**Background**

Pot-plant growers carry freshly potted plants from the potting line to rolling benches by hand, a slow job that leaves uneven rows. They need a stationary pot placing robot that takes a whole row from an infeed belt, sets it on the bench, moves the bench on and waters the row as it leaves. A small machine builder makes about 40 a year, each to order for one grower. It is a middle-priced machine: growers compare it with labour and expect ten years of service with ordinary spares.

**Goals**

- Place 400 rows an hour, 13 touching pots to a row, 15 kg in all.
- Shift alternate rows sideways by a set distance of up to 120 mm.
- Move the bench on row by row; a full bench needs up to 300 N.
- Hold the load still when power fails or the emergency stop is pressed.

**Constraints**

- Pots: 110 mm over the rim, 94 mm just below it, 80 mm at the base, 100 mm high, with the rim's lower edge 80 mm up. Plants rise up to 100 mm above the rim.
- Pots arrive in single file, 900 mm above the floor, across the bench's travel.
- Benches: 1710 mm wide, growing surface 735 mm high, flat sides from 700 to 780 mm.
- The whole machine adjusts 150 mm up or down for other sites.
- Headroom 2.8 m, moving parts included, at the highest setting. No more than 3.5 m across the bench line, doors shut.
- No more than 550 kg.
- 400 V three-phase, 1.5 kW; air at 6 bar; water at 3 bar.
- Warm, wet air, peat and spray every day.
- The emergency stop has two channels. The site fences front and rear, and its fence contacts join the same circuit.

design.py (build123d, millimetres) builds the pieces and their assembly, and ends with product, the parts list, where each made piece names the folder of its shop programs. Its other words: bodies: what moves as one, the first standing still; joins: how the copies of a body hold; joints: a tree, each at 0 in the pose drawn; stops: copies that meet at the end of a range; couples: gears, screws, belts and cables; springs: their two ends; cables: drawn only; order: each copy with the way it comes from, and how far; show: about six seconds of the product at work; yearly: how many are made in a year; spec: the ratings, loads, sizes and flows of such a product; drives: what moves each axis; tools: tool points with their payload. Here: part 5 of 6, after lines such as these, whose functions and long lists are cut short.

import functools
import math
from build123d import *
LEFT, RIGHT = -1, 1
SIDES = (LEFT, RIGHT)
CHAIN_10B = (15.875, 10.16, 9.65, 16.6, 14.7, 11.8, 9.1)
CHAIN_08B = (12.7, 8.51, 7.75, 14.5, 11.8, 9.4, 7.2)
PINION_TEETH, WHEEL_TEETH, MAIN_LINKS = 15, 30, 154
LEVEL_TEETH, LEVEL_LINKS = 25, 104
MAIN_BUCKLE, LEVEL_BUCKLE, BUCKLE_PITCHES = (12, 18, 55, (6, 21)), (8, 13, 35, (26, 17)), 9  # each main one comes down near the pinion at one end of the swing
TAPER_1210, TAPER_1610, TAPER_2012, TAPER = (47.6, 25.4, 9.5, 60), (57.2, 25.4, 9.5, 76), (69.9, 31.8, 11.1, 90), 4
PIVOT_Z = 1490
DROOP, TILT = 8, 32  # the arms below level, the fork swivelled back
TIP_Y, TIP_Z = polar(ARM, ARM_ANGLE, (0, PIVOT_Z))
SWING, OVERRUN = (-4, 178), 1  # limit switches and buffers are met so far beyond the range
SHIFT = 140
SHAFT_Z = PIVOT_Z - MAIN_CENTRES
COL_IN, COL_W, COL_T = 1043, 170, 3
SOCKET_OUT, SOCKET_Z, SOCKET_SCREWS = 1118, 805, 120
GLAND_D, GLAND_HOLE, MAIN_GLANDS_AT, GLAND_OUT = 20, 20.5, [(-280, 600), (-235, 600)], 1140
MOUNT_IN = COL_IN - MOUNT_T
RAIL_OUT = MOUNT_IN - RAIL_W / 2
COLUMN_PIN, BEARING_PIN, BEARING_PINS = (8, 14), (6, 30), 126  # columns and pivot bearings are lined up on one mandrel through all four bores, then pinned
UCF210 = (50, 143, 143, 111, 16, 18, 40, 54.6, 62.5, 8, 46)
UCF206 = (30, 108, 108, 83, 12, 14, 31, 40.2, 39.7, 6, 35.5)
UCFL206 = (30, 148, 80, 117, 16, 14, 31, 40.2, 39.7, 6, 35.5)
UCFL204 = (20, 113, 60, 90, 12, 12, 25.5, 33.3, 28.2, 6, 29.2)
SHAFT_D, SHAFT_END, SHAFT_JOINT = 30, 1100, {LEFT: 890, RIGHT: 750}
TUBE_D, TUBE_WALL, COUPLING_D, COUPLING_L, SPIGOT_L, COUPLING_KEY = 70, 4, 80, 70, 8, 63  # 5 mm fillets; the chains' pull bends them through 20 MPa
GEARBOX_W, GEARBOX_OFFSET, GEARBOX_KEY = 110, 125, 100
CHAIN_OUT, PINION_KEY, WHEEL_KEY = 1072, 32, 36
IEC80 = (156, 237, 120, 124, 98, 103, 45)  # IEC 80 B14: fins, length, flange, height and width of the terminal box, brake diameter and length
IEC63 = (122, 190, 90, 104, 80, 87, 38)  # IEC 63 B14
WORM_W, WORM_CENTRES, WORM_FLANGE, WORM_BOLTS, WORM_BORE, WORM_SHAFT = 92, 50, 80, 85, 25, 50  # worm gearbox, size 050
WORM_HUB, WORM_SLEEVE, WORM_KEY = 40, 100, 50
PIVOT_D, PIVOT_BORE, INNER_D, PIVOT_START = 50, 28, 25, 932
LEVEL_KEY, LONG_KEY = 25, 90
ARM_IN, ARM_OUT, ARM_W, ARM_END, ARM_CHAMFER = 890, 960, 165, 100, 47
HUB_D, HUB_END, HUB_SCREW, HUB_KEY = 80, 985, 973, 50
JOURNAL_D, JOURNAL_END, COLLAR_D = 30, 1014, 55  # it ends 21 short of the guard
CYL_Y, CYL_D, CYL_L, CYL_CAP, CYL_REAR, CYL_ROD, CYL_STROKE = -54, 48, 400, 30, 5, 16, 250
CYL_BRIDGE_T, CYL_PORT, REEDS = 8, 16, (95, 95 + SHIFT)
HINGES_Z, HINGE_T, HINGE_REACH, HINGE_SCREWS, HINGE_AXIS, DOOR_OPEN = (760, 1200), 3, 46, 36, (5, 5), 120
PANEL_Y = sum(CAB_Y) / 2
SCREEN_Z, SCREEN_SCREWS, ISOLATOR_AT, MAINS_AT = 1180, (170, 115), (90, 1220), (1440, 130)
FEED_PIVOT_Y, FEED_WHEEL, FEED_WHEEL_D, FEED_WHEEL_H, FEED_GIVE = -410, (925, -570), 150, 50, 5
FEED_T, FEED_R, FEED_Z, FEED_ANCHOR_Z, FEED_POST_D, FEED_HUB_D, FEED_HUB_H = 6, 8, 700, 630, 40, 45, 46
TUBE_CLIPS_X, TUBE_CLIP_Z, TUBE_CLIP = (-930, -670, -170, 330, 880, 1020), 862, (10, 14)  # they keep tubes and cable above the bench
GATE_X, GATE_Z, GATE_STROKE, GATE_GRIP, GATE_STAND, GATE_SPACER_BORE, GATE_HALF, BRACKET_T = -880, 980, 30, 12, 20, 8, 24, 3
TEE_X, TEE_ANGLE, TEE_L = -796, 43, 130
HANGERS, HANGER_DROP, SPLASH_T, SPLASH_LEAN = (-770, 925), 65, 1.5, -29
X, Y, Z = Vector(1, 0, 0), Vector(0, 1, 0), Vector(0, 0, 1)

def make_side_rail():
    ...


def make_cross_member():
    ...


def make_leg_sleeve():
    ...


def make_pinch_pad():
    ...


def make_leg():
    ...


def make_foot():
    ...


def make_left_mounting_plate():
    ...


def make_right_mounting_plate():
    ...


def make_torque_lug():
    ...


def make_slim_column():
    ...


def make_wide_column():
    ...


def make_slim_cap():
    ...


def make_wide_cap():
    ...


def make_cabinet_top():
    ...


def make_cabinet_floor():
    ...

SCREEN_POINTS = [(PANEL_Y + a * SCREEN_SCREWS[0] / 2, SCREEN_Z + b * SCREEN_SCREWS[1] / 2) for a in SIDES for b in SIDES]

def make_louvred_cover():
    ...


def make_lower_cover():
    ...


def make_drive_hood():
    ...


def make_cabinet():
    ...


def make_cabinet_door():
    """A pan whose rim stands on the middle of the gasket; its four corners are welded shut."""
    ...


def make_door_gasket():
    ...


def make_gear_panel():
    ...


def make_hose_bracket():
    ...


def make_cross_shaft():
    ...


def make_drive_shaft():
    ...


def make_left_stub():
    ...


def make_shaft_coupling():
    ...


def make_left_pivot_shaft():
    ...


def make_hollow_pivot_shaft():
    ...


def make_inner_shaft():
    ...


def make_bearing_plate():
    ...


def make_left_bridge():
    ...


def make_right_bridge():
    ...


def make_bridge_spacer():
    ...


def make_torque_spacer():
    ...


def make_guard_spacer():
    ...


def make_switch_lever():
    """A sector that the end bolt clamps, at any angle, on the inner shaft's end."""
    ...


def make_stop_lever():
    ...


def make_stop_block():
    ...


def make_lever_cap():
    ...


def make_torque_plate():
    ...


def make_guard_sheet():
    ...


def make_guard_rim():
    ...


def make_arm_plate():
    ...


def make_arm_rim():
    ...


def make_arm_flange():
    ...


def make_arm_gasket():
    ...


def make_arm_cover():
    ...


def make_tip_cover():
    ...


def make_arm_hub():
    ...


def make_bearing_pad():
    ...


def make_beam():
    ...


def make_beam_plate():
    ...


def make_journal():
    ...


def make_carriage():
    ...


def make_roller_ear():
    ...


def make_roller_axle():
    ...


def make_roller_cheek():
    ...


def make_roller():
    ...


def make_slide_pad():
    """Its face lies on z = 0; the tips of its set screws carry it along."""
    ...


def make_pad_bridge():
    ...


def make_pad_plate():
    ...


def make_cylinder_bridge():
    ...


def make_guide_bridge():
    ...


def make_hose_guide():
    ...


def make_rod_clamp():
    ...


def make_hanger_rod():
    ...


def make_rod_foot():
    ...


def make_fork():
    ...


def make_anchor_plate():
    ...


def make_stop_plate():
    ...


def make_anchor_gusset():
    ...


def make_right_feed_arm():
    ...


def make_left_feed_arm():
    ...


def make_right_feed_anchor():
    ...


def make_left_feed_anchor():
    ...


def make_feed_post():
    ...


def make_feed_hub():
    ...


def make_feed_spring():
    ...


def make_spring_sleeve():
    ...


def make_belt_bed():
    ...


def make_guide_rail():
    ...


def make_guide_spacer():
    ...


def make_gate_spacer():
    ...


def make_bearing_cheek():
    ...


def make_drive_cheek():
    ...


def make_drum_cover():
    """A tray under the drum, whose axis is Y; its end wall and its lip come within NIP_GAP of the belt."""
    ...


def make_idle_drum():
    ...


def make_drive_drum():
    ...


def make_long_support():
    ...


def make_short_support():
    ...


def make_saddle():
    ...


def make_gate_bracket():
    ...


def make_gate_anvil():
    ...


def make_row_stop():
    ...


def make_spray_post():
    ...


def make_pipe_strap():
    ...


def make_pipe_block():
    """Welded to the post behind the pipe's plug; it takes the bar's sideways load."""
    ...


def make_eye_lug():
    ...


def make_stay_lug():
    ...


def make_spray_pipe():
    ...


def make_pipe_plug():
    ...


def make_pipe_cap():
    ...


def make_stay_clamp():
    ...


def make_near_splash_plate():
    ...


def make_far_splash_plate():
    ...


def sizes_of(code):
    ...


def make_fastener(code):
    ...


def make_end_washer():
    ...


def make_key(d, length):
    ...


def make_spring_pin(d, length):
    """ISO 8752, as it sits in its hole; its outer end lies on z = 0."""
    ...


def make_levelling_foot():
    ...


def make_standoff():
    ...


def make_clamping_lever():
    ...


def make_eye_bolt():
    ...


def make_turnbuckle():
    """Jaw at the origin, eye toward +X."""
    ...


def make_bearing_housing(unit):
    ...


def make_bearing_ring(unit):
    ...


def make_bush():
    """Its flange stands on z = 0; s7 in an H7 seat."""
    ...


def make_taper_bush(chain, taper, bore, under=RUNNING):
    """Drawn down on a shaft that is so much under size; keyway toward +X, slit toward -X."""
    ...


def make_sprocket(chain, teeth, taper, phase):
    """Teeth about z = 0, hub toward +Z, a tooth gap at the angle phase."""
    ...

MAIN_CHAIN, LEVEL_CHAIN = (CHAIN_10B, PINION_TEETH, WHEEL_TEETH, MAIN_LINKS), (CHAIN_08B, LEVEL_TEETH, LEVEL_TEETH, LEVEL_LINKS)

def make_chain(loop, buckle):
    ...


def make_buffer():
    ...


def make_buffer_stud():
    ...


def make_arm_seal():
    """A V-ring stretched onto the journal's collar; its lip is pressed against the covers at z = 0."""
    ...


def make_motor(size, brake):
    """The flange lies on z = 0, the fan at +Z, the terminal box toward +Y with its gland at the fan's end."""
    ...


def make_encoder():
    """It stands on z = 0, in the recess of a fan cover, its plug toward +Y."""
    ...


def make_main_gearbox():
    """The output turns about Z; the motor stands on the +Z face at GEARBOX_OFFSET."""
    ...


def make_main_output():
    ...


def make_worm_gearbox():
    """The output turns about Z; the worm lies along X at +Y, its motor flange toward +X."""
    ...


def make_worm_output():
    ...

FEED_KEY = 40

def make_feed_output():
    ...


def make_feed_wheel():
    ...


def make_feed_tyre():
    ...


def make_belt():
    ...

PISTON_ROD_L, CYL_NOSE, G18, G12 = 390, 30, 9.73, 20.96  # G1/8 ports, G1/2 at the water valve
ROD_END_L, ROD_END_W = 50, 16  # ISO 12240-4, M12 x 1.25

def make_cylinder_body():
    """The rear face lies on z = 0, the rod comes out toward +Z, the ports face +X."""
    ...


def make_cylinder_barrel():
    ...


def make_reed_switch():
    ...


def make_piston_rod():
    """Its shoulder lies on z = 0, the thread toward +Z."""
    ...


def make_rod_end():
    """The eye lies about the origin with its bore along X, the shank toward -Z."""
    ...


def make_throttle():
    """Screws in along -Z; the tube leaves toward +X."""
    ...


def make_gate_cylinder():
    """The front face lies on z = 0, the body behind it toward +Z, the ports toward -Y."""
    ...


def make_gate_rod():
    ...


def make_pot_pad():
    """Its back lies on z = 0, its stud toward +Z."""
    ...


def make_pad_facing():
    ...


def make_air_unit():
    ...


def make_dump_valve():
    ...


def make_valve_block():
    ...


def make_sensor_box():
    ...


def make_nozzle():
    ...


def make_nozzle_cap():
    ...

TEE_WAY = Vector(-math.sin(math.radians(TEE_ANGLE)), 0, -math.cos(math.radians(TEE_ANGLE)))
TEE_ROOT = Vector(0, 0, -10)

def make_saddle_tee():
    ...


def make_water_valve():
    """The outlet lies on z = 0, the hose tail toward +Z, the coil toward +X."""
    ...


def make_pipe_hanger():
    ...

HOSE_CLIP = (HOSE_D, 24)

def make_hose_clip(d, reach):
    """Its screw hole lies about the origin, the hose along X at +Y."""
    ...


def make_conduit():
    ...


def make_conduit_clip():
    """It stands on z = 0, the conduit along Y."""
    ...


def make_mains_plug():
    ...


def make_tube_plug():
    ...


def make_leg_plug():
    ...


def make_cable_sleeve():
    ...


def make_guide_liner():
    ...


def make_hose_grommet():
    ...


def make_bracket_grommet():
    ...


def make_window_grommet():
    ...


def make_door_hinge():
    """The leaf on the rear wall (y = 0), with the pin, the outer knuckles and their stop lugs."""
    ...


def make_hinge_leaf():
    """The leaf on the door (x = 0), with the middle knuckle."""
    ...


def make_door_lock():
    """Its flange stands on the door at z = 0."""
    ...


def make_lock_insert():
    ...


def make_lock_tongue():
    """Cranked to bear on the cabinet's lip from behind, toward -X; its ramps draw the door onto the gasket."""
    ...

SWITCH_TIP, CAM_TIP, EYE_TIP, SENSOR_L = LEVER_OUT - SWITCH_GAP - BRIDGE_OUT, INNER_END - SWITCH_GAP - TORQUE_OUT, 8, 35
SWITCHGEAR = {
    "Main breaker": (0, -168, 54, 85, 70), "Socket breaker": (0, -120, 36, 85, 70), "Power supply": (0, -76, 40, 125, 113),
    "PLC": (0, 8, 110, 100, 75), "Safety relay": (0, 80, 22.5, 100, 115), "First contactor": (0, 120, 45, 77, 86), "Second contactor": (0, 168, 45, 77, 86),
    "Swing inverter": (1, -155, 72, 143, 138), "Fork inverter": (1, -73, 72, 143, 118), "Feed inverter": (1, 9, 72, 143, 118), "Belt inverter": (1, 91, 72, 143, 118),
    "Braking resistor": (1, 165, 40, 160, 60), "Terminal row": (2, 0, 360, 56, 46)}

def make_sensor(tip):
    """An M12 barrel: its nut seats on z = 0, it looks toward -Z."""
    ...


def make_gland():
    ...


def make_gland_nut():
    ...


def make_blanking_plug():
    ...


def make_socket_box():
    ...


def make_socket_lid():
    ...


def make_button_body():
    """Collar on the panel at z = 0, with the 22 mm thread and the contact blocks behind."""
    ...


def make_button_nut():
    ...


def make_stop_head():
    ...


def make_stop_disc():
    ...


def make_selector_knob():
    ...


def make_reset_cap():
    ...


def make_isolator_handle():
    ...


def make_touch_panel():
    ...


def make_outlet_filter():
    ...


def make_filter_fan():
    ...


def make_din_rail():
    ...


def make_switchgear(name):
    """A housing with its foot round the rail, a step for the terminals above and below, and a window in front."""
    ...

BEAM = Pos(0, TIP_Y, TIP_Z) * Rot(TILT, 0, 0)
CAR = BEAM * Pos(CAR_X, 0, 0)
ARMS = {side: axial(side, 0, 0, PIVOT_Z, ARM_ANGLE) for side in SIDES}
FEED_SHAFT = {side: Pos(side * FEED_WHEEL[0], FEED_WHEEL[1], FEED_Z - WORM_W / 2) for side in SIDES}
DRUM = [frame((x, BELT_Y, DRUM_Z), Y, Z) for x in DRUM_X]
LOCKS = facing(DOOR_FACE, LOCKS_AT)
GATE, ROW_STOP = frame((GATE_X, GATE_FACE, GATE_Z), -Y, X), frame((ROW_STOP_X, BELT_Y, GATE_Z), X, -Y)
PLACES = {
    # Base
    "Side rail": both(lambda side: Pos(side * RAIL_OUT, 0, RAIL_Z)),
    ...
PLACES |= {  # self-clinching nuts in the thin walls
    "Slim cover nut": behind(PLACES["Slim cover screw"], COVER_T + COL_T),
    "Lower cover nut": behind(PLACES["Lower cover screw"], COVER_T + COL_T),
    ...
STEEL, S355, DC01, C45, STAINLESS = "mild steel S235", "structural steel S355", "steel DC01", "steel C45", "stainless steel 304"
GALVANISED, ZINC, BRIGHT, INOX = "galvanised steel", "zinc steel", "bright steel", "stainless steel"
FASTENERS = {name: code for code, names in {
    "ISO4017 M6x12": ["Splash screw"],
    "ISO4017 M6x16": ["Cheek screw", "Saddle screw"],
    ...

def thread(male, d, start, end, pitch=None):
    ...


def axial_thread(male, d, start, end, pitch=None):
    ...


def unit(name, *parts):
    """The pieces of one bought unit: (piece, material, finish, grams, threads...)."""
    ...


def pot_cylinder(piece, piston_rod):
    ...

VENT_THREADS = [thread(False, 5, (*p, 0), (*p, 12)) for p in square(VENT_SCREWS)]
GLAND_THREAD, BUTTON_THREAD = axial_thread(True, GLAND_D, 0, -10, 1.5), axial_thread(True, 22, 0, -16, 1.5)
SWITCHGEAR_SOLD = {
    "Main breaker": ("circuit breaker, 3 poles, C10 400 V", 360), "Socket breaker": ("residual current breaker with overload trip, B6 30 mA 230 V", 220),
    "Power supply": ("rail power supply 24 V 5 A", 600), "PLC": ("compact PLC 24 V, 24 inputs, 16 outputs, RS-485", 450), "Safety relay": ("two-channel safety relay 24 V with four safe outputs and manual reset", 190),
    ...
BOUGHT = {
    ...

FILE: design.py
    **unit(f"round air cylinder 40 x {CYL_STROKE}, 750 N at 6 bar, with two reed switches 24 V",
           ("Cylinder body", "aluminium", "#4a4448 paint", 700, axial_thread(False, 12, 0, 20), *(thread(False, G18, (CYL_D / 2, 0, z), (CYL_D / 2 - 10, 0, z), 0.907) for z in (CYL_PORT, CYL_L - CYL_PORT))),
           ("Cylinder barrel", "aluminium", "aluminium", 260), ("Reed switch", "PA6", "black plastic", 8), ("Piston rod", "stainless steel", "chrome", 640, axial_thread(True, 12, 0, 22, 1.25))),
    **unit("female rod end M12 x 1.25, bore 12", ("Rod end", "steel", ZINC, 115, axial_thread(False, 12, -ROD_END_L, 24 - ROD_END_L, 1.25))),
    **unit("one-way throttle elbow G1/8 for tube 6", ("Throttle", "brass", "nickel", 22, axial_thread(True, G18, 0, -7, 0.907))),
    **pot_cylinder("Gate cylinder", "Gate rod"), **pot_cylinder("Row stop cylinder", "Row stop rod"),
    **unit("rubber-faced pressure pad 60 x 15, stud M6", ("Pot pad", STAINLESS, INOX, 112, axial_thread(True, 6, 0, 10)), ("Pad facing", "rubber", "black rubber", 32)),
    **unit("filter regulator G1/4 with gauge and pressure switch", ("Air unit", "aluminium", "dark grey plastic", 420)),
    **unit("two-channel 3/2 safety exhaust valve G1/4, 24 V 4 W, with soft start and lockable slide", ("Dump valve", "aluminium", "#d8202c paint", 480)),
    **unit("three double-coil 5/2 solenoid valves 24 V 2 W on a manifold, two with their own regulator", ("Valve block", "aluminium", "aluminium", 780)),
    **unit("sensor junction box, six M8 ports, 24 V", ("Sensor box", "PA6", "yellow plastic", 90)),
    **unit("nozzle holder for pipe 25 with hinged clamp, anti-drip valve and flat fan cap", ("Nozzle", "PP", "black plastic", 48), ("Nozzle cap", "PP", "#1533d8 plastic", 9)),
    **unit("clamp-on saddle tee for pipe 25, branch G1/2 with union", ("Saddle tee", STAINLESS, INOX, 380, thread(True, G12, TEE_ROOT + TEE_WAY * TEE_L, TEE_ROOT + TEE_WAY * (TEE_L + 12), 1.814))),
    **unit("solenoid water valve G1/2, 24 V 8 W, normally shut, with hose tail 13 and clamping nut", ("Water valve", "PA6", "dark grey plastic", 260, axial_thread(False, G12, 0, 14, 1.814))),
    **unit("pipe clip for 25 with hanger stem, M6, stainless", ("Pipe hanger", STAINLESS, INOX, 70, thread(False, 6, (-6, 0, -HANGER_DROP), (6, 0, -HANGER_DROP)))),
    **unit("hose clip 22 with one screw hole, stainless", *((piece, STAINLESS, INOX, 14) for piece in ("Hose clip", "Loop clip"))),
    **unit("hose clip 10 with one screw hole, stainless", ("Tube clip", STAINLESS, INOX, 7)),
    **unit("rigid PVC conduit 16, 75 long", ("Conduit", "PVC", "light grey plastic", 7)),
    **unit("conduit clip 16 with one screw hole", ("Conduit clip", "PA6", "light grey plastic", 5)),
    **unit("CEE plug 400 V 16 A, five poles", ("Mains plug", "PA6", "#c8202a plastic", 150)),
    **unit("ribbed plug for square tube 40 x 3", ("Tube plug", "HDPE", "dark grey plastic", 9)),
    **unit("ribbed plug for square tube 50 x 4", ("Leg plug", "HDPE", "dark grey plastic", 14)),
    **unit("flanged snap-in insulating sleeve 25 x 22 x 78, nylon", ("Cable sleeve", "PA6", "black plastic", 12)),
    **unit("filter fan 24 V 8 W, 100 m3/h, cut-out 125 x 125, brass inserts M5, IP54", ("Filter fan", "ABS", "light grey plastic", 420, *VENT_THREADS)),
    **unit("outlet filter, cut-out 125 x 125, brass inserts M5, IP54", ("Outlet filter", "ABS", "light grey plastic", 220, *VENT_THREADS)),

    **unit("inductive proximity switch M12, 24 V PNP, range 4", *((piece, "brass", "nickel", 28, axial_thread(True, 12, 0, -tip, 1)) for piece, tip in (("Proximity switch", SWITCH_TIP), ("Swivel switch", CAM_TIP)))),
    **unit("optical switch M12, diffuse, 24 V PNP, range 300", *((piece, "brass", "nickel", 28, axial_thread(True, 12, SENSOR_L - 8, -EYE_TIP, 1)) for piece in ("Bench eye", "Edge eye", "Pot counter"))),
    **unit("cable gland M20 x 1.5, nylon, IP68", *((piece, "PA6", "light grey plastic", 13, GLAND_THREAD) for piece in ("Gland", "Mains gland", "Cover gland"))),
    **unit("gland locknut M20 x 1.5, nylon", *((piece, "PA6", "light grey plastic", 2, axial_thread(False, GLAND_D, 0, 6, 1.5)) for piece in ("Gland nut", "Mains gland nut", "Cover gland nut"))),
    **unit("blanking plug M20 x 1.5, nylon", ("Blanking plug", "PA6", "light grey plastic", 6, GLAND_THREAD)),
    **unit("double surface socket 230 V 16 A with hinged lids and brass inserts M5, IP44", ("Socket box", "PC", "#e6e2e4 plastic", 210, *(thread(False, 5, (0, k * SOCKET_SCREWS / 2, 0), (0, k * SOCKET_SCREWS / 2, 12)) for k in SIDES)), ("Socket lid", "PC", "#77777c plastic", 14)),
    **unit("emergency stop button 22 mm, 46 mm head, twist release, 2 NC", ("Stop button", "PA6", "black plastic", 40, BUTTON_THREAD), ("Stop head", "PA6", "#d8202c plastic", 22)),
    **unit("yellow legend disc 90 for an emergency stop button", ("Stop disc", "PVC", "#f2a81c plastic", 8)),
    **unit("selector switch 22 mm, hand and automatic, with legend plate", ("Selector", "PA6", "black plastic", 35, BUTTON_THREAD), ("Selector knob", "PA6", "white plastic", 10)),
    **unit("push button 22 mm, 1 NO, reset", ("Reset button", "PA6", "chrome", 30, BUTTON_THREAD), ("Reset cap", "PA6", "light grey plastic", 2)),
    **unit("lockable isolator 22 mm, 3 poles, 400 V 16 A", ("Isolator", "PA6", "black plastic", 110, BUTTON_THREAD), ("Isolator handle", "PA6", "#d8202c plastic", 50)),
    **unit("fixing ring M22 x 1.5 for panel fittings", *((piece, "PA6", "grey plastic", 4, axial_thread(False, 22, 0, 6, 1.5)) for piece in ("Button nut", "Isolator nut", "Lock nut"))),
    **unit("touch panel 7 inch, 24 V 8 W, surface housing with brass inserts M5, IP65", ("Touch panel", "ABS", "dark grey plastic", 700, *(thread(False, 5, (y - PANEL_Y, z - SCREEN_Z, 0), (y - PANEL_Y, z - SCREEN_Z, 12)) for y, z in SCREEN_POINTS))),
    **unit("top-hat rail 35 x 7.5 x 440, IEC 60715", ("DIN rail", "steel", ZINC, 150)),
    **{piece: {"bought": name, "material": "PC", "finish": "light grey plastic", "grams": grams} for piece, (name, grams) in SWITCHGEAR_SOLD.items()},
}


def placed(name, piece):
    return [place * piece for place in PLACES[name]]


if __name__ == "__main__":
    assembly = Compound(children=[
        *placed("Side rail", make_side_rail()),  # Side rail
        *placed("Cross member", make_cross_member()),  # Cross member
        *placed("Leg sleeve", make_leg_sleeve()),  # Leg sleeve
        *placed("Pinch pad", make_pinch_pad()),  # Pinch pad
        *placed("Pinch bolt", make_fastener(FASTENERS["Pinch bolt"])),  # Pinch bolt
        *placed("Pinch nut", make_fastener(FASTENERS["Pinch nut"])),  # Pinch nut
        *placed("Left mounting plate", make_left_mounting_plate()),  # Left mounting plate
        *placed("Right mounting plate", make_right_mounting_plate()),  # Right mounting plate
        *placed("Torque lug", make_torque_lug()),  # Torque lug
        *placed("Leg", make_leg()),  # Leg
        *placed("Foot", make_foot()),  # Foot
        *placed("Levelling foot", make_levelling_foot()),  # Levelling foot
        *placed("Foot nut", make_fastener(FASTENERS["Foot nut"])),  # Foot nut
        *placed("Leg bolt", make_fastener(FASTENERS["Leg bolt"])),  # Leg bolt
        *placed("Leg nut", make_fastener(FASTENERS["Leg nut"])),  # Leg nut
        *placed("Leg plug", make_leg_plug()),  # Leg plug
        *placed("Cable sleeve", make_cable_sleeve()),  # Cable sleeve
        *placed("Cross shaft", make_cross_shaft()),  # Cross shaft
        *placed("Left stub", make_left_stub()),  # Left stub
        *placed("Drive shaft", make_drive_shaft()),  # Drive shaft
        *placed("Shaft coupling", make_shaft_coupling()),  # Shaft coupling
        *placed("Coupling key", make_key(SHAFT_D, COUPLING_KEY)),  # Coupling key
        *placed("Coupling screw", make_fastener(FASTENERS["Coupling screw"])),  # Coupling screw
        *placed("Gearbox key", make_key(SHAFT_D, GEARBOX_KEY)),  # Gearbox key
        *placed("Main gearbox", make_main_gearbox()),  # Main gearbox
        *placed("Main motor", make_motor(IEC80, True)),  # Main motor
        *placed("Main encoder", make_encoder()),  # Main encoder
        *placed("Main output", make_main_output()),  # Main output
        *placed("Torque bolt", make_fastener(FASTENERS["Torque bolt"])),  # Torque bolt
        *placed("Shaft bearing", make_bearing_housing(UCF206)),  # Shaft bearing
        *placed("Shaft bearing ring", make_bearing_ring(UCF206)),  # Shaft bearing ring
        *placed("Shaft grub screw", make_fastener(FASTENERS["Shaft grub screw"])),  # Shaft grub screw
        *placed("Shaft bearing bolt", make_fastener(FASTENERS["Shaft bearing bolt"])),  # Shaft bearing bolt
        *placed("Pinion key", make_key(SHAFT_D, PINION_KEY)),  # Pinion key
        *placed("Pinion", make_sprocket(CHAIN_10B, PINION_TEETH, TAPER_1210, 180)),  # Pinion
        *placed("Pinion bush", make_taper_bush(CHAIN_10B, TAPER_1210, SHAFT_D)),  # Pinion bush
        *placed("Main chain", make_chain(MAIN_CHAIN, MAIN_BUCKLE)),  # Main chain
        *placed("Slim column", make_slim_column()),  # Slim column
        *placed("Wide column", make_wide_column()),  # Wide column
        *placed("Slim cap", make_slim_cap()),  # Slim cap
        *placed("Wide cap", make_wide_cap()),  # Wide cap
        *placed("Long support", make_long_support()),  # Long support
        *placed("Short support", make_short_support()),  # Short support
        *placed("Saddle", make_saddle()),  # Saddle
        *placed("Column bolt", make_fastener(FASTENERS["Column bolt"])),  # Column bolt
        *placed("Column pin", make_spring_pin(*COLUMN_PIN)),  # Column pin
        *placed("Louvred cover", make_louvred_cover()),  # Louvred cover
        *placed("Slim cover screw", make_fastener(FASTENERS["Slim cover screw"])),  # Slim cover screw
        *placed("Lower cover", make_lower_cover()),  # Lower cover
        *placed("Lower cover screw", make_fastener(FASTENERS["Lower cover screw"])),  # Lower cover screw
        *placed("Drive hood", make_drive_hood()),  # Drive hood
        *placed("Hood screw", make_fastener(FASTENERS["Hood screw"])),  # Hood screw
        *placed("Bearing plate", make_bearing_plate()),  # Bearing plate
        *placed("Wall bearing", make_bearing_housing(UCF210)),  # Wall bearing
        *placed("Wall bearing ring", make_bearing_ring(UCF210)),  # Wall bearing ring
        *placed("Wall grub screw", make_fastener(FASTENERS["Wall grub screw"])),  # Wall grub screw
        *placed("Wall bearing bolt", make_fastener(FASTENERS["Wall bearing bolt"])),  # Wall bearing bolt
        *placed("Wall pin", make_spring_pin(*BEARING_PIN)),  # Wall pin
        *placed("Left bridge", make_left_bridge()),  # Left bridge
        *placed("Right bridge", make_right_bridge()),  # Right bridge
        *placed("Bridge bearing", make_bearing_housing(UCF210)),  # Bridge bearing
        *placed("Bridge bearing ring", make_bearing_ring(UCF210)),  # Bridge bearing ring
        *placed("Bridge grub screw", make_fastener(FASTENERS["Bridge grub screw"])),  # Bridge grub screw
        *placed("Bridge bearing bolt", make_fastener(FASTENERS["Bridge bearing bolt"])),  # Bridge bearing bolt
        *placed("Bridge pin", make_spring_pin(*BEARING_PIN)),  # Bridge pin
        *placed("Bridge spacer", make_bridge_spacer()),  # Bridge spacer
        *placed("Bridge bolt", make_fastener(FASTENERS["Bridge bolt"])),  # Bridge bolt
        *placed("Stop block", make_stop_block()),  # Stop block
        *placed("Block bolt", make_fastener(FASTENERS["Block bolt"])),  # Block bolt
        *placed("Block screw", make_fastener(FASTENERS["Block screw"])),  # Block screw
        *placed("Proximity switch", make_sensor(SWITCH_TIP)),  # Proximity switch
        *placed("Buffer", make_buffer()),  # Buffer
        *placed("Buffer stud", make_buffer_stud()),  # Buffer stud
        *placed("Left pivot shaft", make_left_pivot_shaft()),  # Left pivot shaft
        *placed("Hollow pivot shaft", make_hollow_pivot_shaft()),  # Hollow pivot shaft
        *placed("Pivot bush", make_bush()),  # Pivot bush
        *placed("Hub key", make_key(PIVOT_D, HUB_KEY)),  # Hub key
        *placed("Hub screw", make_fastener(FASTENERS["Hub screw"])),  # Hub screw
        *placed("Wheel key", make_key(PIVOT_D, WHEEL_KEY)),  # Wheel key
        *placed("Chain wheel", make_sprocket(CHAIN_10B, WHEEL_TEETH, TAPER_2012, 0)),  # Chain wheel
        *placed("Wheel bush", make_taper_bush(CHAIN_10B, TAPER_2012, PIVOT_D)),  # Wheel bush
        *placed("Stop lever", make_stop_lever()),  # Stop lever
        *placed("Lever screw", make_fastener(FASTENERS["Lever screw"])),  # Lever screw
        *placed("Lever cap", make_lever_cap()),  # Lever cap
        *placed("Switch lever", make_switch_lever()),  # Switch lever
        *placed("End washer", make_end_washer()),  # End washer
        *placed("End bolt", make_fastener(FASTENERS["End bolt"])),  # End bolt
        *placed("Inner shaft", make_inner_shaft()),  # Inner shaft
        *placed("Long key", make_key(INNER_D, LONG_KEY)),  # Long key
        *placed("Level key", make_key(INNER_D, LEVEL_KEY)),  # Level key
        *placed("Inner sprocket", make_sprocket(CHAIN_08B, LEVEL_TEETH, TAPER_1610, 180)),  # Inner sprocket
        *placed("Inner bush", make_taper_bush(CHAIN_08B, TAPER_1610, INNER_D)),  # Inner bush
        *placed("Journal sprocket", make_sprocket(CHAIN_08B, LEVEL_TEETH, TAPER_1610, 180)),  # Journal sprocket
        *placed("Journal bush", make_taper_bush(CHAIN_08B, TAPER_1610, JOURNAL_D)),  # Journal bush
        *placed("Levelling chain", make_chain(LEVEL_CHAIN, LEVEL_BUCKLE)),  # Levelling chain
        *placed("Fork gearbox", make_worm_gearbox()),  # Fork gearbox
        *placed("Fork motor", make_motor(IEC63, True)),  # Fork motor
        *placed("Fork encoder", make_encoder()),  # Fork encoder
        *placed("Fork output", make_worm_output()),  # Fork output
        *placed("Torque plate", make_torque_plate()),  # Torque plate
        *placed("Fork gearbox screw", make_fastener(FASTENERS["Fork gearbox screw"])),  # Fork gearbox screw
        *placed("Torque spacer", make_torque_spacer()),  # Torque spacer
        *placed("Torque plate bolt", make_fastener(FASTENERS["Torque plate bolt"])),  # Torque plate bolt
        *placed("Swivel switch", make_sensor(CAM_TIP)),  # Swivel switch
        *placed("Guard sheet", make_guard_sheet()),  # Guard sheet
        *placed("Guard rim", make_guard_rim()),  # Guard rim
        *placed("Guard spacer", make_guard_spacer()),  # Guard spacer
        *placed("Guard screw", make_fastener(FASTENERS["Guard screw"])),  # Guard screw
        *placed("Arm plate", make_arm_plate()),  # Arm plate
        *placed("Arm rim", make_arm_rim()),  # Arm rim
        *placed("Rim screw", make_fastener(FASTENERS["Rim screw"])),  # Rim screw
        *placed("Arm flange", make_arm_flange()),  # Arm flange
        *placed("Arm gasket", make_arm_gasket()),  # Arm gasket
        *placed("Arm cover", make_arm_cover()),  # Arm cover
        *placed("Tip cover", make_tip_cover()),  # Tip cover
        *placed("Arm cover screw", make_fastener(FASTENERS["Arm cover screw"])),  # Arm cover screw
        *placed("Arm seal", make_arm_seal()),  # Arm seal
        *placed("Hose clip", make_hose_clip(*HOSE_CLIP)),  # Hose clip
        *placed("Clip screw", make_fastener(FASTENERS["Clip screw"])),  # Clip screw
        *placed("Arm hub", make_arm_hub()),  # Arm hub
        *placed("Bearing pad", make_bearing_pad()),  # Bearing pad
        *placed("Tip bearing", make_bearing_housing(UCFL206)),  # Tip bearing
        *placed("Tip bearing ring", make_bearing_ring(UCFL206)),  # Tip bearing ring
        *placed("Tip grub screw", make_fastener(FASTENERS["Tip grub screw"])),  # Tip grub screw
        *placed("Tip bearing bolt", make_fastener(FASTENERS["Tip bearing bolt"])),  # Tip bearing bolt
        *placed("Beam", make_beam()),  # Beam
        *placed("Beam plate", make_beam_plate()),  # Beam plate
        *placed("Journal", make_journal()),  # Journal
        *placed("Anchor plate", make_anchor_plate()),  # Anchor plate
        *placed("Anchor gusset", make_anchor_gusset()),  # Anchor gusset
        *placed("Stop plate", make_stop_plate()),  # Stop plate
        *placed("Anchor bolt", make_fastener(FASTENERS["Anchor bolt"])),  # Anchor bolt
        *placed("Piston rod", make_piston_rod()),  # Piston rod
        *placed("Rod end", make_rod_end()),  # Rod end
        *placed("Rod end bolt", make_fastener(FASTENERS["Rod end bolt"])),  # Rod end bolt
        *placed("Rod end nut", make_fastener(FASTENERS["Rod end nut"])),  # Rod end nut
        *placed("Carriage", make_carriage()),  # Carriage
        *placed("Roller ear", make_roller_ear()),  # Roller ear
        *placed("Roller cheek", make_roller_cheek()),  # Roller cheek
        *placed("Roller", make_roller()),  # Roller
        *placed("Roller axle", make_roller_axle()),  # Roller axle
        *placed("Roller bolt", make_fastener(FASTENERS["Roller bolt"])),  # Roller bolt
        *placed("Roller nut", make_fastener(FASTENERS["Roller nut"])),  # Roller nut
        *placed("Pad bridge", make_pad_bridge()),  # Pad bridge
        *placed("Pad plate", make_pad_plate()),  # Pad plate
        *placed("Slide pad", make_slide_pad()),  # Slide pad
        *placed("Slide screw", make_fastener(FASTENERS["Slide screw"])),  # Slide screw
        *placed("Slide nut", make_fastener(FASTENERS["Slide nut"])),  # Slide nut
        *placed("Cylinder bridge", make_cylinder_bridge()),  # Cylinder bridge
        *placed("Guide bridge", make_guide_bridge()),  # Guide bridge
        *placed("Hose guide", make_hose_guide()),  # Hose guide
        *placed("Guide liner", make_guide_liner()),  # Guide liner
        *placed("Cylinder body", make_cylinder_body()),  # Cylinder body
        *placed("Cylinder barrel", make_cylinder_barrel()),  # Cylinder barrel
        *placed("Reed switch", make_reed_switch()),  # Reed switch
        *placed("Cylinder bolt", make_fastener(FASTENERS["Cylinder bolt"])),  # Cylinder bolt
        *placed("Throttle", make_throttle()),  # Throttle
        *placed("Rod clamp", make_rod_clamp()),  # Rod clamp
        *placed("Clamp bolt", make_fastener(FASTENERS["Clamp bolt"])),  # Clamp bolt
        *placed("Clamping lever", make_clamping_lever()),  # Clamping lever
        *placed("Stop rod", make_fastener(FASTENERS["Stop rod"])),  # Stop rod
        *placed("Stop lock nut", make_fastener(FASTENERS["Stop lock nut"])),  # Stop lock nut
        *placed("Stop nut", make_fastener(FASTENERS["Stop nut"])),  # Stop nut
        *placed("Stop jam nut", make_fastener(FASTENERS["Stop jam nut"])),  # Stop jam nut
        *placed("Hanger rod", make_hanger_rod()),  # Hanger rod
        *placed("Rod foot", make_rod_foot()),  # Rod foot
        *placed("Fork", make_fork()),  # Fork
        *placed("Fork screw", make_fastener(FASTENERS["Fork screw"])),  # Fork screw
        *placed("Fork nut", make_fastener(FASTENERS["Fork nut"])),  # Fork nut
        *placed("Feed post", make_feed_post()),  # Feed post
        *placed("Left feed anchor", make_left_feed_anchor()),  # Left feed anchor
        *placed("Right feed anchor", make_right_feed_anchor()),  # Right feed anchor
        *placed("Left feed arm", make_left_feed_arm()),  # Left feed arm
        *placed("Right feed arm", make_right_feed_arm()),  # Right feed arm
        *placed("Feed hub", make_feed_hub()),  # Feed hub
        *placed("Feed bush", make_bush()),  # Feed bush
        *placed("Post washer", make_end_washer()),  # Post washer
        *placed("Post end bolt", make_fastener(FASTENERS["Post end bolt"])),  # Post end bolt
        *placed("Feed gearbox", make_worm_gearbox()),  # Feed gearbox
        *placed("Feed motor", make_motor(IEC63, False)),  # Feed motor
        *placed("Feed output", make_feed_output()),  # Feed output
        *placed("Feed gearbox screw", make_fastener(FASTENERS["Feed gearbox screw"])),  # Feed gearbox screw
        *placed("Feed key", make_key(WORM_BORE, FEED_KEY)),  # Feed key
        *placed("Feed wheel", make_feed_wheel()),  # Feed wheel
        *placed("Feed tyre", make_feed_tyre()),  # Feed tyre
        *placed("Wheel washer", make_end_washer()),  # Wheel washer
        *placed("Wheel bolt", make_fastener(FASTENERS["Wheel bolt"])),  # Wheel bolt
        *placed("Feed spring", make_feed_spring()),  # Feed spring
        *placed("Spring sleeve", make_spring_sleeve()),  # Spring sleeve
        *placed("Spring bolt", make_fastener(FASTENERS["Spring bolt"])),  # Spring bolt
        *placed("Spring nut", make_fastener(FASTENERS["Spring nut"])),  # Spring nut
        *placed("Belt bed", make_belt_bed()),  # Belt bed
        *placed("Guide rail", make_guide_rail()),  # Guide rail
        *placed("Guide spacer", make_guide_spacer()),  # Guide spacer
        *placed("Guide screw", make_fastener(FASTENERS["Guide screw"])),  # Guide screw
        *placed("Bracket screw", make_fastener(FASTENERS["Bracket screw"])),  # Bracket screw
        *placed("Gate spacer", make_gate_spacer()),  # Gate spacer
        *placed("Gate bracket screw", make_fastener(FASTENERS["Gate bracket screw"])),  # Gate bracket screw
        *placed("Tube clip", make_hose_clip(*TUBE_CLIP)),  # Tube clip
        *placed("Tube clip screw", make_fastener(FASTENERS["Tube clip screw"])),  # Tube clip screw
        *placed("Tube clip nut", make_fastener(FASTENERS["Tube clip nut"])),  # Tube clip nut
        *placed("Saddle screw", make_fastener(FASTENERS["Saddle screw"])),  # Saddle screw
        *placed("Bed nut", make_fastener(FASTENERS["Bed nut"])),  # Bed nut
        *placed("Bearing cheek", make_bearing_cheek()),  # Bearing cheek
        *placed("Drive cheek", make_drive_cheek()),  # Drive cheek
        *placed("Cheek screw", make_fastener(FASTENERS["Cheek screw"])),  # Cheek screw
        *placed("Drum cover", make_drum_cover()),  # Drum cover
        *placed("Drum cover screw", make_fastener(FASTENERS["Drum cover screw"])),  # Drum cover screw
        *placed("Drum bearing", make_bearing_housing(UCFL204)),  # Drum bearing
        *placed("Drum bearing ring", make_bearing_ring(UCFL204)),  # Drum bearing ring
        *placed("Drum grub screw", make_fastener(FASTENERS["Drum grub screw"])),  # Drum grub screw
        *placed("Drum bearing bolt", make_fastener(FASTENERS["Drum bearing bolt"])),  # Drum bearing bolt
        *placed("Drum bearing nut", make_fastener(FASTENERS["Drum bearing nut"])),  # Drum bearing nut
        *placed("Idle drum", make_idle_drum()),  # Idle drum
        *placed("Drive drum", make_drive_drum()),  # Drive drum
        *placed("Drum key", make_key(WORM_BORE, WORM_KEY)),  # Drum key
        *placed("Belt gearbox", make_worm_gearbox()),  # Belt gearbox
        *placed("Belt motor", make_motor(IEC63, False)),  # Belt motor
        *placed("Belt output", make_worm_output()),  # Belt output
        *placed("Belt gearbox screw", make_fastener(FASTENERS["Belt gearbox screw"])),  # Belt gearbox screw
        *placed("Belt", make_belt()),  # Belt
        *placed("Gate bracket", make_gate_bracket()),  # Gate bracket
        *placed("Gate anvil", make_gate_anvil()),  # Gate anvil
        *placed("Gate cylinder", make_gate_cylinder()),  # Gate cylinder
        *placed("Gate rod", make_gate_rod()),  # Gate rod
        *placed("Gate screw", make_fastener(FASTENERS["Gate screw"])),  # Gate screw
        *placed("Pot counter", make_sensor(EYE_TIP)),  # Pot counter
        *placed("Row stop", make_row_stop()),  # Row stop
        *placed("Row stop cylinder", make_gate_cylinder()),  # Row stop cylinder
        *placed("Row stop rod", make_gate_rod()),  # Row stop rod
        *placed("Pot pad", make_pot_pad()),  # Pot pad
        *placed("Pad facing", make_pad_facing()),  # Pad facing
        *placed("Spray post", make_spray_post()),  # Spray post
        *placed("Tube plug", make_tube_plug()),  # Tube plug
        *placed("Pipe strap", make_pipe_strap()),  # Pipe strap
        *placed("Pipe block", make_pipe_block()),  # Pipe block
        *placed("Eye lug", make_eye_lug()),  # Eye lug
        *placed("Edge eye", make_sensor(EYE_TIP)),  # Edge eye
        *placed("Strap screw", make_fastener(FASTENERS["Strap screw"])),  # Strap screw
        *placed("Stay lug", make_stay_lug()),  # Stay lug
        *placed("Spray pipe", make_spray_pipe()),  # Spray pipe
        *placed("Pipe plug", make_pipe_plug()),  # Pipe plug
        *placed("Pipe cap", make_pipe_cap()),  # Pipe cap
        *placed("Saddle tee", make_saddle_tee()),  # Saddle tee
        *placed("Water valve", make_water_valve()),  # Water valve
        *placed("Nozzle", make_nozzle()),  # Nozzle
        *placed("Nozzle cap", make_nozzle_cap()),  # Nozzle cap
        *placed("Pipe hanger", make_pipe_hanger()),  # Pipe hanger
        *placed("Near splash plate", make_near_splash_plate()),  # Near splash plate
        *placed("Far splash plate", make_far_splash_plate()),  # Far splash plate
        *placed("Splash screw", make_fastener(FASTENERS["Splash screw"])),  # Splash screw
        *placed("Stay clamp", make_stay_clamp()),  # Stay clamp
        *placed("Eye bolt", make_eye_bolt()),  # Eye bolt
        *placed("Turnbuckle", make_turnbuckle()),  # Turnbuckle
        *placed("Jaw screw", make_fastener(FASTENERS["Jaw screw"])),  # Jaw screw
        *placed("Jaw nut", make_fastener(FASTENERS["Jaw nut"])),  # Jaw nut
        *placed("Hose bracket", make_hose_bracket()),  # Hose bracket
        *placed("Hose bracket screw", make_fastener(FASTENERS["Hose bracket screw"])),  # Hose bracket screw
        *placed("Bracket grommet", make_bracket_grommet()),  # Bracket grommet
        *placed("Hose grommet", make_hose_grommet()),  # Hose grommet
        *placed("Socket box", make_socket_box()),  # Socket box
        *placed("Socket lid", make_socket_lid()),  # Socket lid
        *placed("Socket screw", make_fastener(FASTENERS["Socket screw"])),  # Socket screw
        *placed("Conduit", make_conduit()),  # Conduit
        *placed("Conduit clip", make_conduit_clip()),  # Conduit clip
        *placed("Conduit screw", make_fastener(FASTENERS["Conduit screw"])),  # Conduit screw
        *placed("Conduit nut", make_fastener(FASTENERS["Conduit nut"])),  # Conduit nut
        *placed("Peg", make_fastener(FASTENERS["Peg"])),  # Peg
        *placed("Peg nut", make_fastener(FASTENERS["Peg nut"])),  # Peg nut
        *placed("Cover gland", make_gland()),  # Cover gland
        *placed("Cover gland nut", make_gland_nut()),  # Cover gland nut
        *placed("Sensor box", make_sensor_box()),  # Sensor box
        *placed("Air unit", make_air_unit()),  # Air unit
        *placed("Dump valve", make_dump_valve()),  # Dump valve
        *placed("Valve block", make_valve_block()),  # Valve block
        *placed("Wall stud", make_fastener(FASTENERS["Wall stud"])),  # Wall stud
        *placed("Wall nut", make_fastener(FASTENERS["Wall nut"])),  # Wall nut
        *placed("Bench eye", make_sensor(EYE_TIP)),  # Bench eye
        *placed("Gland", make_gland()),  # Gland
        *placed("Blanking plug", make_blanking_plug()),  # Blanking plug
        *placed("Gland nut", make_gland_nut()),  # Gland nut
        *placed("Cabinet", make_cabinet()),  # Cabinet
        *placed("Cabinet top", make_cabinet_top()),  # Cabinet top
        *placed("Cabinet floor", make_cabinet_floor()),  # Cabinet floor
        *placed("Cabinet bolt", make_fastener(FASTENERS["Cabinet bolt"])),  # Cabinet bolt
        *placed("Cabinet nut", make_fastener(FASTENERS["Cabinet nut"])),  # Cabinet nut
        *placed("Earth stud", make_fastener(FASTENERS["Earth stud"])),  # Earth stud
        *placed("Earth nut", make_fastener(FASTENERS["Earth nut"])),  # Earth nut
        *placed("Window grommet", make_window_grommet()),  # Window grommet
        *placed("Standoff", make_standoff()),  # Standoff
        *placed("Standoff nut", make_fastener(FASTENERS["Standoff nut"])),  # Standoff nut
        *placed("Gear panel", make_gear_panel()),  # Gear panel
        *placed("Panel screw", make_fastener(FASTENERS["Panel screw"])),  # Panel screw
        *placed("DIN rail", make_din_rail()),  # DIN rail
        *placed("Rail screw", make_fastener(FASTENERS["Rail screw"])),  # Rail screw
        *placed("Main breaker", make_switchgear("Main breaker")),  # Main breaker
        *placed("Socket breaker", make_switchgear("Socket breaker")),  # Socket breaker
        *placed("Power supply", make_switchgear("Power supply")),  # Power supply
        *placed("PLC", make_switchgear("PLC")),  # PLC
        *placed("Safety relay", make_switchgear("Safety relay")),  # Safety relay
        *placed("First contactor", make_switchgear("First contactor")),  # First contactor
        *placed("Second contactor", make_switchgear("Second contactor")),  # Second contactor
        *placed("Swing inverter", make_switchgear("Swing inverter")),  # Swing inverter
        *placed("Fork inverter", make_switchgear("Fork inverter")),  # Fork inverter
        *placed("Feed inverter", make_switchgear("Feed inverter")),  # Feed inverter
        *placed("Belt inverter", make_switchgear("Belt inverter")),  # Belt inverter
        *placed("Braking resistor", make_switchgear("Braking resistor")),  # Braking resistor
        *placed("Terminal row", make_switchgear("Terminal row")),  # Terminal row
        *placed("Mains plug", make_mains_plug()),  # Mains plug
        *placed("Mains gland", make_gland()),  # Mains gland
        *placed("Mains gland nut", make_gland_nut()),  # Mains gland nut
        *placed("Stop disc", make_stop_disc()),  # Stop disc
        *placed("Stop button", make_button_body()),  # Stop button
        *placed("Stop head", make_stop_head()),  # Stop head
        *placed("Selector", make_button_body()),  # Selector
        *placed("Selector knob", make_selector_knob()),  # Selector knob
        *placed("Reset button", make_button_body()),  # Reset button
        *placed("Reset cap", make_reset_cap()),  # Reset cap
        *placed("Button nut", make_button_nut()),  # Button nut
        *placed("Front screw", make_fastener(FASTENERS["Front screw"])),  # Front screw
        *placed("Door gasket", make_door_gasket()),  # Door gasket
        *placed("Cabinet door", make_cabinet_door()),  # Cabinet door
        *placed("Door lock", make_door_lock()),  # Door lock
        *placed("Lock insert", make_lock_insert()),  # Lock insert
        *placed("Lock nut", make_button_nut()),  # Lock nut
        *placed("Lock tongue", make_lock_tongue()),  # Lock tongue
        *placed("Tongue screw", make_fastener(FASTENERS["Tongue screw"])),  # Tongue screw
        *placed("Loop clip", make_hose_clip(*HOSE_CLIP)),  # Loop clip
        *placed("Loop stud", make_fastener(FASTENERS["Loop stud"])),  # Loop stud
        *placed("Loop nut", make_fastener(FASTENERS["Loop nut"])),  # Loop nut
        *placed("Door hinge", make_door_hinge()),  # Door hinge
        *placed("Hinge leaf", make_hinge_leaf()),  # Hinge leaf
        *placed("Hinge screw", make_fastener(FASTENERS["Hinge screw"])),  # Hinge screw
        *placed("Filter fan", make_filter_fan()),  # Filter fan
        *placed("Outlet filter", make_outlet_filter()),  # Outlet filter
        *placed("Vent screw", make_fastener(FASTENERS["Vent screw"])),  # Vent screw
        *placed("Touch panel", make_touch_panel()),  # Touch panel
        *placed("Screen screw", make_fastener(FASTENERS["Screen screw"])),  # Screen screw
        *placed("Isolator", make_button_body()),  # Isolator
        *placed("Isolator handle", make_isolator_handle()),  # Isolator handle
        *placed("Isolator nut", make_button_nut()),  # Isolator nut
        *placed("Slim cover nut", make_fastener(FASTENERS["Slim cover nut"])),  # Slim cover nut
        *placed("Lower cover nut", make_fastener(FASTENERS["Lower cover nut"])),  # Lower cover nut
        *placed("Hood nut", make_fastener(FASTENERS["Hood nut"])),  # Hood nut
        *placed("Hose bracket nut", make_fastener(FASTENERS["Hose bracket nut"])),  # Hose bracket nut
        *placed("Rail nut", make_fastener(FASTENERS["Rail nut"])),  # Rail nut
        *placed("Front nut", make_fastener(FASTENERS["Front nut"])),  # Front nut
        *placed("Hinge nut", make_fastener(FASTENERS["Hinge nut"])),  # Hinge nut
    ])


def copies(*names):
    return [f"{name}-{k + 1}" for name in names for k in range(len(PLACES[name]))]


def on(side, *names):
    """The copies on one side, of pieces that both sides have."""
    return [copy for name in names for k, copy in enumerate(copies(name)) if (k < len(PLACES[name]) / 2) == (side == LEFT)]


def place_of(copy):
    name, _, k = copy.rpartition("-")
    return PLACES[name][int(k) - 1]


def xyz(v):
    return [round(c, 4) for c in Vector(v)]


def axis_of(place, way=Z):
    return (place * Pos(way)).position - place.position


def put(what, way, travel):
    return {"put": [what] if isinstance(what, str) else what, "from": xyz(way), "travel": travel}


def lead(what, *moves):
    return {"put": [what] if isinstance(what, str) else what, "path": [xyz(move) for move in moves]}


def push(what, travel=None, way=Z):
    """Steps that bring each copy in along one of its own axes; screws and nuts travel their length."""
    steps = {}
    for copy in what:
        steps.setdefault(tuple(xyz(axis_of(place_of(copy), way))), []).append(copy)
    length = lambda copy: travel or (sizes_of(FASTENERS[copy.rpartition("-")[0]])[2] or 20) + 5
    return [put(step, direction, max(map(length, step))) for direction, step in steps.items()]


def fit(*names, travel=None, way=Z):
    return [step for name in names for step in push(copies(name), travel, way)]


def fit_on(side, *names, travel=None, way=Z):
    return [step for name in names for step in push(on(side, name), travel, way)]


def singly(steps, *then):
    """One copy at a time, each on by the further moves."""
    return [lead(copy, Vector(step["from"]) * step["travel"], *then) for step in steps for copy in step["put"]]


def behind_lip(name, travel):
    """Into a column by its open side, then along their own axes."""
    return [lead(copy, axis_of(place_of(copy)) * travel, X * math.copysign(200, place_of(copy).position.X)) for copy in copies(name)]


def group(name, first, *steps):
    return {"group": name, "steps": [{"put": [first] if isinstance(first, str) else first}, *flat(steps)]}


def flat(steps):
    return [step for item in steps for step in (flat(item) if isinstance(item, list) else [item])]


def joined(how, first, second):
    return [[a, b, how] for a in first for b in second]


def paired(how, first, second):
    return [[a, b, how] for a, b in zip(first, second)]


NAME = {LEFT: "left", RIGHT: "right"}
COLUMN = {LEFT: "Slim column-1", RIGHT: "Wide column-1"}
CAPS = {LEFT: copies("Slim cap"), RIGHT: copies("Wide cap")}
SUPPORT = {LEFT: "Long support-1", RIGHT: "Short support-1"}
BRIDGE = {LEFT: "Left bridge-1", RIGHT: "Right bridge-1"}
FEED_ARM = {LEFT: "Left feed arm-1", RIGHT: "Right feed arm-1"}
FEED_ANCHOR = {LEFT: "Left feed anchor-1", RIGHT: "Right feed anchor-1"}
STUB = {LEFT: "Left stub-1", RIGHT: "Drive shaft-1"}
PIVOT_SHAFT = {LEFT: "Left pivot shaft-1", RIGHT: "Hollow pivot shaft-1"}
MOUNT = {LEFT: "Left mounting plate-1", RIGHT: "Right mounting plate-1"}
LOCK_NAMES = ("lower lock", "upper lock")
CLINCHED = {
    COLUMN[LEFT]: copies("Slim cover nut")[:6] + copies("Hose bracket nut", "Conduit nut") + copies("Wall stud")[:2], "Slim cap-1": ["Slim cover nut-8"], "Slim cap-2": ["Slim cover nut-7"],
    COLUMN[RIGHT]: copies("Lower cover nut")[:4] + copies("Hood nut") + copies("Wall stud")[2:], "Wide cap-2": ["Lower cover nut-5"],
    "Cabinet-1": copies("Front nut") + copies("Hinge nut")[:4] + ["Loop stud-1"], "Cabinet door-1": copies("Hinge nut")[4:] + ["Loop stud-2"],
    "Gear panel-1": copies("Rail nut"), "Belt bed-1": copies("Bed nut", "Tube clip nut")}
BEAM_Y, BEAM_Z = axis_of(BEAM, Y), axis_of(BEAM, Z)
ALONG_ARM = axis_of(ARMS[RIGHT], X)

JOINS = [[sheet, copy, "press"] for sheet, pressed in CLINCHED.items() for copy in pressed]
for side in SIDES:
    JOINS += joined("weld", on(side, "Side rail"), copies("Cross member") + [MOUNT[side]] + on(side, "Leg sleeve", "Feed post"))
    JOINS += [[FEED_ANCHOR[side], *on(side, "Feed post"), "weld"], *joined("weld", [FEED_ARM[side]], on(side, "Feed hub", "Spring sleeve"))]
    JOINS += joined("press", on(side, "Feed hub"), on(side, "Feed bush")) + joined("snap", on(side, "Side rail"), on(side, "Cable sleeve"))
    JOINS += joined("weld", [COLUMN[side]], CAPS[side] + [SUPPORT[side]]) + [[SUPPORT[side], *on(side, "Saddle"), "weld"]]
    JOINS += joined("weld", on(side, "Arm plate"), on(side, "Arm rim", "Arm hub", "Bearing pad")) + joined("weld", on(side, "Arm flange"), on(side, "Arm rim"))
    JOINS += joined("press", [MOUNT[side]], on(side, "Column pin")) + joined("press", on(side, "Bearing plate"), on(side, "Wall pin")) + joined("press", [BRIDGE[side]], on(side, "Bridge pin"))
    JOINS += paired("clamp", on(side, "Pinion bush", "Wheel bush"), [STUB[side], PIVOT_SHAFT[side]])
    JOINS += joined("glue", on(side, "Shaft coupling"), [STUB[side]])  # retaining compound, against fretting
JOINS += [
    ["Torque lug-1", "Cross member-1", "weld"], *joined("weld", ["Cross shaft-1"], copies("Shaft coupling")), *paired("weld", copies("Leg"), copies("Foot")),
    *paired("weld", copies("Guard sheet"), copies("Guard rim")), *joined("press", ["Hollow pivot shaft-1"], copies("Pivot bush")),
    *joined("weld", ["Beam-1"], copies("Beam plate")), *paired("weld", copies("Beam plate"), copies("Journal")), ["Anchor plate-1", "Anchor gusset-1", "weld"],
    *joined("weld", ["Carriage-1"], copies("Roller ear", "Roller cheek", "Pad bridge", "Pad plate", "Cylinder bridge", "Guide bridge")), ["Guide bridge-1", "Hose guide-1", "weld"],
    *paired("weld", copies("Hanger rod"), copies("Rod foot")), *paired("clamp", copies("Rod clamp"), copies("Hanger rod")),
    *joined("weld", ["Cabinet-1"], copies("Cabinet top", "Cabinet floor")), *([f"DIN rail-{rail + 1}", f"{name}-1", "snap"] for name, (rail, *_) in SWITCHGEAR.items()),
    *joined("weld", ["Spray post-1"], copies("Pipe strap", "Pipe block", "Eye lug", "Stay lug")), ["Side rail-1", "Spray post-1", "weld"],
    *paired("press", ["Spray post-1", *SUPPORT.values(), *copies("Leg")], copies("Tube plug", "Leg plug")),
    *paired("weld", copies("Leg sleeve"), copies("Pinch pad")), *paired("press", copies("Journal"), copies("Arm seal")), ["Guide bridge-1", "Guide liner-1", "snap"],
    *paired("snap", [COLUMN[RIGHT], "Hose bracket-1", "Cabinet-1"], copies("Hose grommet", "Bracket grommet", "Window grommet")), ["Cabinet-1", "Door gasket-1", "glue"], *paired("glue", copies("Buffer"), copies("Buffer stud")),
    *paired("clamp", copies("Inner bush", "Journal bush", "Conduit clip"), ["Inner shaft-1", "Journal-2", "Conduit-1"]),
    *joined("weld", ["Spray pipe-1"], copies("Pipe plug", "Pipe cap", "Stay clamp")), *joined("clamp", ["Spray pipe-1"], copies("Nozzle", "Saddle tee", "Pipe hanger")),
    ["Selector-1", "Selector knob-1", "press"],
]

ARM_PIECES = ("Arm plate", "Arm rim", "Rim screw", "Arm flange", "Arm gasket", "Arm cover", "Tip cover", "Arm cover screw", "Arm hub", "Bearing pad", "Tip bearing", "Tip bearing bolt", "Hub key", "Hub screw",
              "Wheel key", "Chain wheel", "Wheel bush", "Wall bearing ring", "Wall grub screw", "Bridge bearing ring", "Bridge grub screw", "Stop lever", "Lever screw", "Buffer", "Buffer stud")

BODIES = {
    "frame": ["Side rail-1"],
    "right arm": on(RIGHT, *ARM_PIECES) + copies("Hollow pivot shaft", "Pivot bush", "Levelling chain") + ["Hose clip-1", "Hose clip-2"],
    "left arm": on(LEFT, *ARM_PIECES) + copies("Left pivot shaft"),
    "cross shaft": copies("Cross shaft", "Left stub", "Drive shaft", "Shaft coupling", "Coupling key", "Coupling screw", "Gearbox key", "Main output", "Shaft bearing ring", "Shaft grub screw", "Pinion key", "Pinion", "Pinion bush"),
    "inner shaft": copies("Inner shaft", "Long key", "Inner sprocket", "Inner bush", "Fork output", "Lever cap", "Switch lever", "End washer", "End bolt") + ["Level key-1"],
    "beam": copies("Beam", "Beam plate", "Journal", "Journal sprocket", "Journal bush", "Tip bearing ring", "Tip grub screw", "Anchor plate", "Anchor gusset", "Stop plate", "Anchor bolt", "Piston rod", "Rod end", "Rod end bolt", "Rod end nut", "Clip screw", "Arm seal") + ["Level key-2", "Hose clip-3"],
    "carriage": copies("Carriage", "Roller ear", "Roller cheek", "Roller", "Roller axle", "Roller bolt", "Roller nut", "Guide liner", "Cylinder bridge", "Guide bridge", "Hose guide", "Cylinder body", "Cylinder barrel", "Reed switch", "Cylinder bolt", "Throttle",
                       "Pad bridge", "Pad plate", "Slide pad", "Slide screw", "Slide nut", "Rod clamp", "Clamp bolt", "Clamping lever", "Stop rod", "Stop lock nut", "Stop nut", "Stop jam nut", "Hanger rod", "Rod foot", "Fork", "Fork screw", "Fork nut"),
    **{f"{NAME[side]} feed arm": [FEED_ARM[side]] + on(side, "Feed hub", "Feed bush", "Feed gearbox", "Feed motor", "Feed gearbox screw", "Spring sleeve", "Spring bolt", "Spring nut") for side in SIDES},
    **{f"{NAME[side]} feed wheel": on(side, "Feed output", "Feed key", "Feed wheel", "Feed tyre", "Wheel washer", "Wheel bolt") for side in SIDES},
    "drive drum": copies("Drive drum", "Drum key", "Belt output") + ["Drum bearing ring-3", "Drum grub screw-3"],
    "idle drum": ["Idle drum-1"] + copies("Drum bearing ring")[:2] + copies("Drum grub screw")[:2],
    "gate": ["Gate rod-1", "Pot pad-1", "Pad facing-1"],
    "row stop": ["Row stop rod-1", "Pot pad-2", "Pad facing-2"],
    "door": copies("Cabinet door", "Hinge leaf", "Door lock", "Lock nut", "Touch panel", "Screen screw", "Isolator", "Isolator handle", "Isolator nut") + copies("Hinge screw")[4:] + copies("Hinge nut")[4:]
            + [f"{name}-2" for name in ("Earth stud", "Earth nut", "Loop clip", "Loop stud", "Loop nut")],
    **{lock: [f"{name}-{k}" for name in ("Lock insert", "Lock tongue", "Tongue screw")] for k, lock in enumerate(LOCK_NAMES, 1)},
}


def hinge(name, parent, body, at, axis, span=None):
    return {"name": name, "type": "hinge", "on": parent, "moves": body, "at": xyz(at), "axis": xyz(axis), **({"range": list(span)} if span else {})}


JOINTS = [
    hinge("swing", "frame", "right arm", (COL_IN, 0, PIVOT_Z), -X, SWING),
    hinge("swivel", "right arm", "beam", (ARM_OUT, TIP_Y, TIP_Z), X, (SWING[0] - TILT, SWING[1])),
    {"name": "shift", "type": "slide", "on": "beam", "moves": "carriage", "at": xyz(CAR.position), "axis": xyz(X), "range": [0, SHIFT]},
    hinge("cross shaft", "frame", "cross shaft", (MOUNT_IN, 0, SHAFT_Z), -X),
    hinge("left swing", "frame", "left arm", (-COL_IN, 0, PIVOT_Z), -X),  # it carries the beam's left journal too; the chains keep both arms in step
    hinge("inner shaft", "right arm", "inner shaft", (COL_IN, 0, PIVOT_Z), X),
    *(hinge(f"{NAME[side]} feed give", "frame", f"{NAME[side]} feed arm", (side * RAIL_OUT, FEED_PIVOT_Y, FEED_Z), Z * side, (0, FEED_GIVE)) for side in SIDES),
    *(hinge(f"{NAME[side]} feed", f"{NAME[side]} feed arm", f"{NAME[side]} feed wheel", FEED_SHAFT[side].position, Z * side) for side in SIDES),
    hinge("infeed", "frame", "drive drum", DRUM[1].position, Y),
    hinge("idle drum", "frame", "idle drum", DRUM[0].position, Y),
    {"name": "gate", "type": "slide", "on": "frame", "moves": "gate", "at": xyz(GATE.position), "axis": xyz(Y), "range": [0, GATE_STROKE]},
    {"name": "row stop", "type": "slide", "on": "frame", "moves": "row stop", "at": xyz(ROW_STOP.position), "axis": xyz(X), "range": [0, GATE_STROKE]},
    {**hinge("door", "frame", "door", PLACES["Door hinge"][0].position + Vector(*HINGE_AXIS), Z, (0, DOOR_OPEN)), "after": dict.fromkeys(LOCK_NAMES, 90), "holds_by": ["Lock tongue-1", "Cabinet-1"]},
    *({**hinge(lock, "door", lock, place.position, X, (0, 90)), "holds_by": [f"Door lock-{k}", f"Lock insert-{k}"]} for k, (lock, place) in enumerate(zip(LOCK_NAMES, LOCKS), 1)),
]


def clinch(sheet):
    """Nuts go in from behind, studs from the face."""
    pressed = CLINCHED.get(sheet, [])
    return [push([copy for copy in pressed if "stud" not in copy], 15), push([copy for copy in pressed if "stud" in copy], 20, -Z)]


def put_clinched(sheet, way, travel):
    name = sheet.lower().replace("-", " ")
    return [group(name, sheet, clinch(sheet)), put(f"@{name}", way, travel)] if sheet in CLINCHED else put(sheet, way, travel)
